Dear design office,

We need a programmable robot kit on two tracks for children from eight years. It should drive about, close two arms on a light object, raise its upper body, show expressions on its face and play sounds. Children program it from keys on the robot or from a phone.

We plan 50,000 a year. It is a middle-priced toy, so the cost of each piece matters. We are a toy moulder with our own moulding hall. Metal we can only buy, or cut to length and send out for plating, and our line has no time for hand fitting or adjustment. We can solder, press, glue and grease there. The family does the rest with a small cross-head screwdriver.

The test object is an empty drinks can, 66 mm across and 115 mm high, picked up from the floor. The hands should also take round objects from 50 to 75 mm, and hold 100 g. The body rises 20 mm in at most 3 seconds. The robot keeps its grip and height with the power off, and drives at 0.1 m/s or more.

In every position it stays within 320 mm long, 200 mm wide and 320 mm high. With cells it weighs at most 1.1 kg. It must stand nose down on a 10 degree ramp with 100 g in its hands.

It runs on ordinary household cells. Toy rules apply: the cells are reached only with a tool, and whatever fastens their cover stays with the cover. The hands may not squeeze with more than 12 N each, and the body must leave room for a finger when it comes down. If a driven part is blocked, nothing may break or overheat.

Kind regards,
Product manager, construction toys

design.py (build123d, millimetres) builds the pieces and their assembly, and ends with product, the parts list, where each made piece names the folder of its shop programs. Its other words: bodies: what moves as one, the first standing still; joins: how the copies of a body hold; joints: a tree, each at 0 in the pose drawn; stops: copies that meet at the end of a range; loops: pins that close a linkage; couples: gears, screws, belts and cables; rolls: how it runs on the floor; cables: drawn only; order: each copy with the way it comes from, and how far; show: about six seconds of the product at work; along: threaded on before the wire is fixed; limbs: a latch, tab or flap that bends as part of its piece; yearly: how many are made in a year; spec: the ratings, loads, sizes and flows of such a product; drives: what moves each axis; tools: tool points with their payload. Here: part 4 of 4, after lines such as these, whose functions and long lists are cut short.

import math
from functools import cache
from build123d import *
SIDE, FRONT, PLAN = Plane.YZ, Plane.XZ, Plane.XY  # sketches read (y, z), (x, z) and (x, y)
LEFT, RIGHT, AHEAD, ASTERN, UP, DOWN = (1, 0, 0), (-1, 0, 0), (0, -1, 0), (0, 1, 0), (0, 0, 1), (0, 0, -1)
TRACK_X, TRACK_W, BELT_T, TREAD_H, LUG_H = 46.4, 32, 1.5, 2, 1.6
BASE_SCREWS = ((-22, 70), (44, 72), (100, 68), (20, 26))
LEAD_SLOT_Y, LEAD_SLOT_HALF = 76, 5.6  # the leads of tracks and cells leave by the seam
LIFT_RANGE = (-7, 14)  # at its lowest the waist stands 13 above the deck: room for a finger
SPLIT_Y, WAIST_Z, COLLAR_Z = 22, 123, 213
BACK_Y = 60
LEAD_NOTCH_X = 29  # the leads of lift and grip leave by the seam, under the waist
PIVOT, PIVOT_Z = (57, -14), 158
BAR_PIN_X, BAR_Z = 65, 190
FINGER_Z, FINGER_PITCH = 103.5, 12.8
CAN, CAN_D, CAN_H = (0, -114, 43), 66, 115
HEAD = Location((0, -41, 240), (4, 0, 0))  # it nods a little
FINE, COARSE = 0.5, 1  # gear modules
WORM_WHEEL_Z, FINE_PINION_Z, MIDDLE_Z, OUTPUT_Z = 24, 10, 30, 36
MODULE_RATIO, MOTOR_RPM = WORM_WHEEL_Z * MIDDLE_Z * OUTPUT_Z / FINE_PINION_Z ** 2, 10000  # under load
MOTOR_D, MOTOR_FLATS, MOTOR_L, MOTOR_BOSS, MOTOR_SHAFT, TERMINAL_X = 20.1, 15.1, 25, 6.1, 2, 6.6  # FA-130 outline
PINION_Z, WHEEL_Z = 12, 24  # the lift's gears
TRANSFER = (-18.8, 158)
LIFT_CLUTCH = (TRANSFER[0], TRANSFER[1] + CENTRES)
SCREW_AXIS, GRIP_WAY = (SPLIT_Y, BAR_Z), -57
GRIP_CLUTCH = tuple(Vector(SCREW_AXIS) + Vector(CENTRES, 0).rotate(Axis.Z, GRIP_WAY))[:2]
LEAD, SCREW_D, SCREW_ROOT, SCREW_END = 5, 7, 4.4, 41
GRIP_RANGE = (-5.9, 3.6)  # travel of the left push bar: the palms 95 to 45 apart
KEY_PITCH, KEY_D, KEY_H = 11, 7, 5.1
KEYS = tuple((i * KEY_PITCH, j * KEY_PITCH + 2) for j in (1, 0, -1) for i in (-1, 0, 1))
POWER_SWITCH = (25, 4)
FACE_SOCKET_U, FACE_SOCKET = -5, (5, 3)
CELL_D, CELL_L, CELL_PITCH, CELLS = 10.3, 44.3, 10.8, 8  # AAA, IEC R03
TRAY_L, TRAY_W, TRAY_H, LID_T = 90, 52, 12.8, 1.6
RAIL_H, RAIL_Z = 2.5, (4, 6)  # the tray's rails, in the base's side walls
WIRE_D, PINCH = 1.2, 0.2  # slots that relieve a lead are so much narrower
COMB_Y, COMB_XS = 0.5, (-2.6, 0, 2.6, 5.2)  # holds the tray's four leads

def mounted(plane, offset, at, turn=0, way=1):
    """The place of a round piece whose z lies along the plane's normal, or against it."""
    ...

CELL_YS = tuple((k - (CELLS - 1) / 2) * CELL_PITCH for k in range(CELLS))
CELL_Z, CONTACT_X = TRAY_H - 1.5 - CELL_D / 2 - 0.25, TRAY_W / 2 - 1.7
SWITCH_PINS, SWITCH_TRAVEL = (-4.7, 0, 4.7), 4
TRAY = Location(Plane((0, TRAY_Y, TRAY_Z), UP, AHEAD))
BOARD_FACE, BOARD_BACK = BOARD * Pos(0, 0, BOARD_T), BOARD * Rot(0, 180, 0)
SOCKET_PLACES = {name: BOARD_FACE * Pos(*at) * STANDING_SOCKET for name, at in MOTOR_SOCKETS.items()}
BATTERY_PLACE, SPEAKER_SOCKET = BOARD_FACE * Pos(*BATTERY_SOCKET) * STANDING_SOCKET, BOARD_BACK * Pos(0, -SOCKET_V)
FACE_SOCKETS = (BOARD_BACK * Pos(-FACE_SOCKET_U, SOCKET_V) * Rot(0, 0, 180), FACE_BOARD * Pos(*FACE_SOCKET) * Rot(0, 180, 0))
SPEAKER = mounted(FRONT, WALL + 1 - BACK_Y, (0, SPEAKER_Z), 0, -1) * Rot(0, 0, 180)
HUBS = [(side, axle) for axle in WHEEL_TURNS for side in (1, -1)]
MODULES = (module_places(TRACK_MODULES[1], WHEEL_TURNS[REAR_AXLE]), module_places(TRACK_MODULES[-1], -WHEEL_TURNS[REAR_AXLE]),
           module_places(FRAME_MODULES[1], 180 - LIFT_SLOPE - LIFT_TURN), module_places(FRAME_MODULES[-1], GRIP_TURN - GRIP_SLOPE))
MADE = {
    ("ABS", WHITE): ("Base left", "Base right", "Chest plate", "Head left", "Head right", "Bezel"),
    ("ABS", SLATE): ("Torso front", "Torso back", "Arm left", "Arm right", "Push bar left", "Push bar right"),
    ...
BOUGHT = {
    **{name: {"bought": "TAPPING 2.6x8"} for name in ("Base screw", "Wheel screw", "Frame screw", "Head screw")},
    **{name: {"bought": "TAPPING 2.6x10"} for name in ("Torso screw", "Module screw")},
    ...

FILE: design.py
def copies(name, *numbers):
    return [f"{name}-{n}" for n in numbers]


def ones(*names):
    return [f"{name}-1" for name in names]


def upto(name, count):
    return copies(name, *range(1, count + 1))


def spot(place, *at):
    return [round(v, 3) for v in (place * Pos(*at, 0) if len(at) == 2 else place * Pos(*at or (0, 0, 0))).position]


def heading(place, way=(0, 0, 1)):
    return [round(v, 5) for v in (place * Pos(*way)).position - place.position]


def hinge(name, on, place):
    return {"name": name, "type": "hinge", "on": on, "moves": name, "at": spot(place), "axis": heading(place)}


def put(what, way, travel=30):
    return {"put": [what] if isinstance(what, str) else what, "from": list(way), "travel": travel}


def backward(way):
    return [-v for v in way]


# Each module: its name, the body that carries it, and the joint that its output gear turns with
DRIVES = (("left", "base", "left track"), ("right", "base", "right track"), ("lift", "torso", "lift clutch"), ("grip", "torso", "grip clutch"))
WHEEL_COPIES = [*upto("Rear wheel", 2), *upto("Front wheel", 2), *upto("Idler", 2)]
CAP_COPIES = [*upto("Hub cap", 4), *upto("Idler cap", 2)]
AXLE_COPIES = [*upto("Drive axle", 2), *upto("Axle", 4)]
WHEEL_JOINTS = ("left track", "right track", "left front wheel", "right front wheel", "left idler", "right idler")
MODULE_SPEED = 6 * MOTOR_RPM / MODULE_RATIO  # degrees a second
ARM_SWING = (-5.9, 9.4)  # of the left arm between the push bar's stops
X_WAY = {1: LEFT, -1: RIGHT}
CONTACTS = [*upto("Right bridge contact", 3), *upto("Left bridge contact", 3), *upto("Plus contact", 2), *upto("Minus contact", 2)]
OUTER_SOCKETS, INNER_SOCKETS = [*upto("Motor socket", 4), "Battery socket-1"], ones("Socket", "Face socket")
OUTER_PLUGS = [*upto("Motor plug", 4), "Battery plug-1"]

bodies = {
    "base": ones("Base left", "Base right", "Column"),
    "torso": [*ones("Torso front", "Torso back", "Chest plate", "Frame left", "Frame right", "Main board", "Keypad", "Power switch", "Radio", "Speaker",
                    "Head left", "Head right", "Bezel", "Window", "Diffuser", "Baffle", "Face board", "Ear left", "Ear right"),
              *upto("Frame screw", 2), *upto("Torso screw", 4), *upto("Board screw", 4), *upto("Head screw", 2), *upto("Face screw", 4),
              *upto("Plate screw", 2), *OUTER_SOCKETS, *OUTER_PLUGS, *INNER_SOCKETS, "Face socket-2", "Plug-1", *upto("Face plug", 2)],
    **{name: [wheel, axle, f"Wheel screw-{n}", cap] for n, (name, wheel, axle, cap) in enumerate(zip(WHEEL_JOINTS, WHEEL_COPIES, AXLE_COPIES, CAP_COPIES), 1)},
    "lift clutch": ones("Lift clutch gear"),
    "grip clutch": ones("Grip clutch gear"),
    "transfer gear": ones("Transfer gear"),
    "grip screws": ones("Screw gear", "Right-hand screw", "Left-hand screw"),
    "left bar": ones("Push bar left"),
    "right bar": ones("Push bar right"),
    "left arm": [*ones("Arm left", "Insert left"), *copies("Arm pin", 1, 2)],
    "right arm": [*ones("Arm right", "Insert right"), *copies("Arm pin", 3, 4)],
    "switch lever": ones("Switch lever"),
    "can": ones("Can"),
}
joints = [
    *({**hinge(name, "base", mounted(SIDE, side * (TRACK_X + TRACK_W / 2), axle))} for name, (side, axle) in zip(WHEEL_JOINTS, HUBS)),
    {"name": "lift", "type": "slide", "on": "base", "moves": "torso", "at": [0, 0, 150], "axis": UP, "range": LIFT_RANGE},
    hinge("transfer gear", "torso", mounted(SIDE, 0, TRANSFER)),
    hinge("lift clutch", "torso", mounted(SIDE, 0, LIFT_CLUTCH)),
    {"name": "grip", "type": "slide", "on": "torso", "moves": "left bar", "at": [40, *SCREW_AXIS], "axis": X_WAY[1], "range": GRIP_RANGE},
    hinge("grip screws", "torso", mounted(SIDE, 0, SCREW_AXIS)),
    hinge("grip clutch", "torso", mounted(SIDE, 0, GRIP_CLUTCH)),
    {"name": "right bar", "type": "slide", "on": "torso", "moves": "right bar", "at": [-40, *SCREW_AXIS], "axis": X_WAY[-1], "range": GRIP_RANGE},
    *({**hinge(name, "torso", Pos(side * PIVOT[0], PIVOT[1], PIVOT_Z)), "range": sorted(side * angle for angle in ARM_SWING)} for name, side in (("left arm", 1), ("right arm", -1))),
    {"name": "power", "type": "slide", "on": "torso", "moves": "switch lever", "at": spot(BOARD_FACE, *POWER_SWITCH, 8), "axis": UP, "range": [0, SWITCH_TRAVEL], "holds_by": ones("Switch lever", "Power switch")},
    # The can is held by friction alone, and slides down to the floor when the hands open
    {"name": "can", "type": "slide", "on": "torso", "moves": "can", "at": CAN, "axis": UP, "range": [-CAN[2] - LIFT_RANGE[0], 90], "loose": True, "holds_by": ones("Insert left", "Can")},
]
couples = [
    *({"follows": name, "drive": WHEEL_JOINTS[k % 2], "between": [WHEEL_COPIES[k], WHEEL_COPIES[k % 2]], "belt": f"Track-{k % 2 + 1}"} for k, name in enumerate(WHEEL_JOINTS) if k > 1),
    {"follows": "transfer gear", "drive": "lift", "ratio": -360 / (math.pi * COARSE * PINION_Z), "between": ones("Transfer gear", "Column")},
    {"follows": "lift clutch", "drive": "transfer gear", "ratio": -WHEEL_Z / PINION_Z, "between": ones("Lift clutch gear", "Transfer gear")},
    {"follows": "grip screws", "drive": "grip", "ratio": -360 / LEAD, "between": ones("Right-hand screw", "Push bar left")},
    {"follows": "right bar", "drive": "grip screws", "ratio": -LEAD / 360, "between": ones("Push bar right", "Left-hand screw"), "left": True},
    {"follows": "grip clutch", "drive": "grip screws", "ratio": -1, "between": ones("Grip clutch gear", "Screw gear")},
]
joins = [
    *([cap, wheel, "press"] for cap, wheel in zip(CAP_COPIES, WHEEL_COPIES)),
    *([copy, "Battery tray-1", "press"] for copy in CONTACTS),
    *([copy, "Main board-1", "solder"] for copy in (*OUTER_SOCKETS, *INNER_SOCKETS, "Power switch-1", "Radio-1")),
    ["Lid insert-1", "Battery tray-1", "press"],
    ["Face socket-2", "Face board-1", "solder"],
    *([f"Strap fuse-{n}", f"Minus contact-{n}", "solder"] for n in (1, 2)),
    ["Speaker-1", "Torso back-1", "glue"],
    ["Ear left-1", "Head left-1", "press"],
    ["Ear right-1", "Head right-1", "press"],
    *([f"Arm pin-{n}", "Arm left-1" if n < 3 else "Arm right-1", "snap"] for n in range(1, 5)),
    ["Insert left-1", "Arm left-1", "snap"],
    ["Insert right-1", "Arm right-1", "snap"],
]
module_steps = []
for n, ((name, carrier, output), module) in enumerate(zip(DRIVES, MODULES), 1):
    out, pins = heading(module["case"]), copies("Gear pin", 2 * n - 1, 2 * n)
    bodies[carrier] += [f"Module case-{n}", f"Module lid-{n}", f"Case screw-{n}", f"Motor-{n}", f"Capacitor-{n}", *pins, *copies("Module screw", 2 * n - 1, 2 * n)]
    bodies[output] += [f"Output gear-{n}", f"Drive rod-{n}", f"Clutch star-{n}"]  # star and drum turn as one until the clutch ratchets
    bodies.update({f"{name} middle gear": [f"Middle gear-{n}"], f"{name} worm wheel": [f"Worm wheel-{n}"], f"{name} rotor": [f"Motor shaft-{n}", f"Worm-{n}"]})
    joints += [hinge(f"{name} middle gear", carrier, module["middle"]), hinge(f"{name} worm wheel", carrier, module["wheel"]), hinge(f"{name} rotor", carrier, module["worm"])]
    couples += [
        {"follows": f"{name} middle gear", "drive": output, "ratio": -round(out[0]) * OUTPUT_Z / FINE_PINION_Z, "between": [f"Middle gear-{n}", f"Output gear-{n}"]},
        {"follows": f"{name} worm wheel", "drive": f"{name} middle gear", "ratio": -MIDDLE_Z / FINE_PINION_Z, "between": [f"Worm wheel-{n}", f"Middle gear-{n}"]},
        {"follows": f"{name} rotor", "drive": f"{name} worm wheel", "ratio": -WORM_WHEEL_Z, "between": [f"Worm-{n}", f"Worm wheel-{n}"]},
    ]
    joins += [[f"Worm-{n}", f"Motor shaft-{n}", "press"], [f"Capacitor-{n}", f"Motor-{n}", "solder"]]
    module_steps += [
        {"group": f"{name} motor", "steps": [{"put": [f"Motor-{n}", f"Motor shaft-{n}"]}, put(f"Worm-{n}", heading(module["motor"]), 12), put(f"Capacitor-{n}", heading(module["motor"], DOWN), 6)]},
        {"group": f"{name} module", "steps": [
            {"put": [f"Module case-{n}"]}, put(pins, backward(out)), put(f"Output gear-{n}", backward(out)), put(f"@{name} motor", backward(out)),
            *(put(f"{part}-{n}", backward(out)) for part in ("Worm wheel", "Middle gear", "Module lid", "Case screw")), put(f"Drive rod-{n}", out)]},
    ]

HEAD_BACK = heading(HEAD, ASTERN)
order = [
    *module_steps,
    {"group": "lift ratchet", "steps": [{"put": ones("Lift clutch gear")}, put("Clutch star-3", LEFT)]},
    {"group": "grip ratchet", "steps": [{"put": ones("Grip clutch gear")}, put("Clutch star-4", RIGHT)]},
    {"group": "gear frame", "steps": [
        {"put": ones("Frame left")}, put("@lift module", LEFT), put(copies("Module screw", 5, 6), LEFT), put("Right-hand screw-1", RIGHT, 50), put("@lift ratchet", RIGHT),
        put("Transfer gear-1", RIGHT), put("Screw gear-1", RIGHT), put("@grip ratchet", RIGHT), put("Left-hand screw-1", RIGHT), put("Column-1", RIGHT),
        put("Frame right-1", RIGHT, 50), put(upto("Frame screw", 2), RIGHT), put("@grip module", RIGHT), put(copies("Module screw", 7, 8), RIGHT),
        {**put("Push bar left-1", LEFT, 25), "lead": LEAD, "at": [0, *SCREW_AXIS]}, {**put("Push bar right-1", RIGHT, 25), "lead": -LEAD, "at": [0, *SCREW_AXIS]}]},
    {"group": "main board", "steps": [
        {"put": ones("Main board")}, put(ones("Power switch", "Switch lever"), ASTERN, 10), put([*OUTER_SOCKETS, "Radio-1"], ASTERN, 10), put(INNER_SOCKETS, AHEAD, 10)]},
    {"group": "back", "steps": [
        {"put": ones("Torso back")}, put("Speaker-1", AHEAD, 50), put("Keypad-1", AHEAD, 50), put("@main board", AHEAD, 50), put(upto("Board screw", 4), AHEAD, 50), put("Plug-1", DOWN, 6)]},
    {"group": "face", "steps": [
        {"put": ones("Bezel")}, put("Window-1", HEAD_BACK), put("Diffuser-1", HEAD_BACK), put("Baffle-1", HEAD_BACK), put(copies("Face screw", 1, 2), HEAD_BACK), put("Face board-1", HEAD_BACK),
        put(copies("Face screw", 3, 4), HEAD_BACK), put("Face socket-2", HEAD_BACK), put("Face plug-2", heading(HEAD, DOWN), 6)]},
    {"group": "head", "steps": [
        {"put": ones("Head left")}, put("@face", X_WAY[-1], 80), put("Head right-1", X_WAY[-1], 50), put(upto("Head screw", 2), X_WAY[-1], 50),
        put("Ear left-1", X_WAY[1], 15), put("Ear right-1", X_WAY[-1], 15)]},
    *({"group": f"{name} arm", "steps": [{"put": [f"Arm {name}-1"]}, put(f"Insert {name}-1", X_WAY[-side], 20)]} for name, side in (("left", 1), ("right", -1))),
    {"group": "torso", "steps": [
        {"put": ones("Torso front")}, put("Chest plate-1", AHEAD), put(upto("Plate screw", 2), ASTERN, 70),
        put("@gear frame", ASTERN, 80), {"put": ["@head"], "path": [[0, 9, 0], [0, 0, 30]]}, put("@back", ASTERN, 60),
        put(upto("Torso screw", 4), ASTERN, 60),
        put("@left arm", X_WAY[1]), put("@right arm", X_WAY[-1]), put(copies("Arm pin", 1, 3), UP, 13), put(copies("Arm pin", 2, 4), DOWN, 13)]},
    {"group": "battery tray", "steps": [{"put": ones("Battery tray")}, put("Lid insert-1", ASTERN, 12), put(CONTACTS, ASTERN, 20), put(upto("Strap fuse", 2), AHEAD, 6)]},
    *({"group": f"{name} half", "steps": [
        {"put": [f"Base {name}-1"]}, put(AXLE_COPIES[n - 1::2], X_WAY[-side], 80), put(f"Clutch star-{n}", X_WAY[-side], 60), put(f"@{name} module", X_WAY[-side], 60),
        put(copies("Module screw", 2 * n - 1, 2 * n), X_WAY[-side], 50)]} for name, side, n in (("left", 1, 1), ("right", -1, 2))),
    {"put": ["@torso"]}, put("@left half", LEFT, 50), put("@battery tray", RIGHT, 100), put("@right half", RIGHT, 60),
    put(upto("Base screw", len(BASE_SCREWS) + 1), RIGHT, 60),
    put(OUTER_PLUGS, ASTERN, 12), put("Face plug-1", UP, 12),  # the leads lie in notches of the seams, and are plugged in from outside
    *(put(copy, X_WAY[side], 45) for side, n in ((1, 1), (-1, 2)) for copy in (WHEEL_COPIES[n - 1::2], copies("Wheel screw", n, n + 2, n + 4), CAP_COPIES[n - 1::2])),
    {"put": upto("Track", 2), "in_place": "wound"},  # each belt is stretched over its three wheels
    put(upto("Cell", CELLS), ASTERN), {"put": ones("Battery lid"), "path": [[0, 0, RAIL_H + 0.3], [0, 10, 0]]}, put("Lid screw-1", ASTERN, 14), put("Can-1", UP, 100),
]


def lead(colour, on_torso, on_base=()):
    """A wire through (point, direction) stations, first those on the base."""
    stations = [(body, *station) for body, some in (("base", on_base), ("torso", on_torso)) for station in some]
    return {"d": WIRE_D, "finish": f"{colour} plastic", "through": [[body, list(at), list(way)] for body, at, way in stations]}


def plug_end(place, pin):
    """Where a wire enters a plug; pin is its distance from the plug's middle."""
    return spot(place, pin, -8.2, 2.3), heading(place, ASTERN)


def motor_end(n, pole):
    """A motor's terminal, and the slot that the wire leaves the module by."""
    motor = MODULES[n]["motor"]
    way = heading(motor, DOWN)
    across = pole * TERMINAL_X * round(heading(motor, LEFT)[0])
    return [(spot(motor, across, 0, -MOTOR_L - out), way) for out in (3, 6.5)]

def to_the_back(place, pin):
    """The last stretch of a lead: up behind the backpack, and into a plug from astern."""
    (x, y, z), way = plug_end(place, pin)
    return [((x, y + 8, z - 5), UP), ((x, y, z), way)]


def from_the_base(x, place, pin):
    """Out by the slot in the base's seam, and up to a plug in a bow that is slack over the whole lift."""
    (end, _, high), _ = plug_end(place, pin)
    inside = [((x, LEAD_SLOT_Y, z), UP) for z in (84, 98)]
    return inside, [(((x + end) / 2, LEAD_SLOT_Y + 20, (high + 98) / 2), UP), ((end, BACK_Y + 14, high), AHEAD), plug_end(place, pin)]


def on_tray(x, y, z, way):
    """A station ahead of the battery tray."""
    return spot(TRAY, x, y, TRAY_H + z), heading(TRAY, way)


cables = []
for pole, colour in ((1, "red"), (-1, "black")):
    for n, (name, side) in enumerate((("left", 1), ("right", -1))):
        start, x = motor_end(n, side * pole), side * (3.4 + pole / 2) * 1.25
        out, _, z = start[0][0]
        inside, outside = from_the_base(x, SOCKET_PLACES[name], -side * pole)
        cables.append(lead(colour, outside, [*start, ((out, 29, z + 10), UP), (((out + x) / 2, 48, 59), ASTERN), ((x, 69, 68), (0, 1, 1)), *inside]))
    for n, (name, side) in enumerate((("lift", 1), ("grip", -1)), 2):
        x = side * (LEAD_NOTCH_X + 0.7 * pole)
        if side > 0:
            inside = [(((x + TERMINAL_X * pole + 24) / 2, 42, 139), DOWN), ((x, 33, 133), AHEAD)]
        else:
            inside = [((-24.5 - 5.5 * pole, -19.6, 138.4), (pole - 1, 0, -3)), ((x, -11, 132), ASTERN), ((x, 16, 132), ASTERN)]
        notch = [((x, SPLIT_Y + 0.9, z), DOWN) for z in (WAIST_Z + 4, WAIST_Z - 0.5)]
        outside = [((x, 28, WAIST_Z - 5.5), ASTERN), ((x, BACK_Y, WAIST_Z - 2), (0, 1, 0.6)), *to_the_back(SOCKET_PLACES[name], -side * pole)]
        cables.append(lead(colour, [*motor_end(n, side * pole), *inside, *notch, *outside]))
    cables.append(lead(colour, [(spot(SPEAKER, -1.35 * pole, -8.9, -3.9), AHEAD), ((pole, 47.9, 138), UP), plug_end(SPEAKER_SOCKET, pole)]))
SOLDER_X = CONTACT_X - 1
bank_a = [on_tray(SOLDER_X, CELL_YS[0], 0.8, RIGHT), *(on_tray(x, y, 1.7, way) for x, y, way in ((15, -29, ASTERN), (15, 10, ASTERN), (8, 19, RIGHT), (COMB_XS[1], 10, AHEAD)))]
bank_b = [on_tray(SOLDER_X, CELL_YS[7], 1.7, RIGHT), on_tray(COMB_XS[0], 20, 1.7, AHEAD)]
fused_minus = ([on_tray(COMB_XS[3], CELL_YS[3], 0.9, RIGHT), on_tray(-7.5, COMB_Y, 1.7, ASTERN), on_tray(COMB_XS[0], 8, 3.4, LEFT)], [on_tray(COMB_XS[3], CELL_YS[4], 0.9, AHEAD)])
for k, (x, colour, start) in enumerate(zip(COMB_XS, ("red", "red", "black", "black"), (bank_b, bank_a, *fused_minus))):
    across = (k - 1.5) * 1.25
    inside, outside = from_the_base(across, BATTERY_PLACE, 3 - 2 * k)
    comb = [on_tray(x, COMB_Y, 1.7, AHEAD), on_tray(x, COMB_Y - 4.5, 7, UP), ((across, 86, 60), (0, -1, 1))]
    cables.append(lead(colour, outside, start + comb + inside))
for pin, colour in ((3, "black"), (1, "red"), (-1, "black"), (-3, "red")):
    x = FACE_SOCKET[0] + pin
    (start, way), inside = plug_end(FACE_SOCKETS[1], -pin), (((25, -12), ASTERN), ((73, -3), ASTERN), ((80.5, -9), DOWN))
    cables.append(lead(colour, [(start, backward(way)), *((spot(HEAD, x, *at), heading(HEAD, to)) for at, to in inside),
                                ((x, 44, 220), (0, 0.5, -1)), ((x, 48.5, 208), DOWN), plug_end(FACE_SOCKETS[0], -pin)]))

product = {
    "name": "A tracked programmable robot kit",
    "yearly": 50000,
    "pieces": {**{name: {"folder": name.lower().replace(" ", "_").replace("-", "_"), "material": material, "finish": finish} for (material, finish), names in MADE.items() for name in names}, **BOUGHT},
    "bodies": bodies,
    "joins": joins,
    "joints": joints,
    "couples": couples,
    "loops": [{"between": [f"{name} bar", f"{name} arm"], "type": "slot", "at": [side * BAR_PIN_X, *SCREW_AXIS], "axis": UP, "along": ASTERN} for name, side in (("left", 1), ("right", -1))],
    "limbs": [{"name": f"key {n}", "of": "Keypad-1", "box": [[u - 5, v - 5, KEY_H], [u + 5, v + 5, 11]], "at": [u, v + 5, KEY_H + 0.7], "axis": LEFT, "range": [0, 5]} for n, (u, v) in enumerate(KEYS, 1)],
    "stops": [*({"joint": "lift", "at": end, "between": ones("Frame right", "Column")} for end in LIFT_RANGE),
              *({"joint": "grip", "at": end, "between": ones("Push bar left", wall)} for end, wall in zip(GRIP_RANGE, ("Frame left", "Torso front")))],
    # The greased worm (lead 5.7 degrees, friction 0.15) holds without power, and leaves a module 34%: 0.7 mN m through 259 : 1 gives 0.06 N m,
    # and 0.16 N m at the drivers' current limit. Every drive peaks where its clutch ratchets.
    # Tracks: 0.135 N m, 4 N on the floor and 17 MPa in the last teeth; a turn on the spot takes 0.1 N m.
    # Lift: 0.075 N m, 24 N on the rack. Grip: 0.03 N m, 6.8 N on each bar, 2.4 N in each hand.
    "drives": [
        *({"joint": name, "by": [f"Motor-{n}", f"Motor shaft-{n}"], "rated": 0.06, "peak": 0.135, "speed": round(MODULE_SPEED)} for n, name in enumerate(WHEEL_JOINTS[:2], 1)),
        {"joint": "lift", "by": ["Motor-3", "Motor shaft-3"], "rated": 15, "peak": 24, "speed": round(MODULE_SPEED / 360 * PINION_Z / WHEEL_Z * math.pi * COARSE * PINION_Z)},
        {"joint": "grip", "by": ["Motor-4", "Motor shaft-4"], "rated": 10, "peak": 13.6, "speed": round(MODULE_SPEED / 360 * LEAD, 1)},
    ],
    # The two hands share 100 g
    "tools": [{"on": f"Insert {name}-1", "at": [side * CAN_D / 2, CAN[1], FINGER_Z], "payload_kg": 0.05} for name, side in (("left", 1), ("right", -1))],
    "rolls": {"along": AHEAD, "wheels": [["left track", "Rear wheel-1"], ["right track", "Rear wheel-2"]]},
    # Rails: 6 V, 2.4 A at most, from two banks of four AAA cells. Each bank has its own pair of leads, blocking diode and 1.2 A strap fuse,
    # so that a pin of the plug carries 1.2 A. Then the power switch, which cuts all drives; 3.3 V, 0.7 A, from a low-dropout regulator on the main board.
    # Left track and lift motor: bridges U3. Right track and grip motor: bridges U4. Each bridge bears 1.5 A, and feeds its motor by a red and a black lead.
    # A motor takes 0.25 A running, and a track's takes 0.44 A as its clutch ratchets; a sense resistor holds its 0.8 A of stall to 0.5 A.
    # The controller reads each driver's current, and puts the drivers to sleep after two seconds of overload. They also sleep until it has started.
    # Speaker: amplifier U5, by a pair of its own. Twelve face LEDs: two shift registers, by the four-wire lead. The keys and the radio are on the board.
    "cables": cables,
    "order": order,
    "show": [
        {"move": {"roll": 120}, "seconds": 1.4, "steady": True},
        {"move": {"lift": LIFT_RANGE[0]}, "seconds": 1},
        {"move": {"grip": GRIP_RANGE[0], "can": -CAN[2] - LIFT_RANGE[0]}, "seconds": 1},
        {"move": {"grip": 0}, "seconds": 1},
        {"move": {"lift": LIFT_RANGE[1]}, "seconds": 1.2},
        {"move": {"roll": 0}, "seconds": 1.4, "steady": True},
    ],
    "spec": {
        "grams": 850,
        "volts": 6,
        "size": [276, 173, 276],
        "work": [{"drive": "lift", "by": "motor", "out": "lift", "travel": 21, "newtons": 10, "rated": 15},
                 {"drive": "grip", "by": "motor", "out": "left arm", "travel": 15, "newtons": 150, "rated": 10}],
    },
}
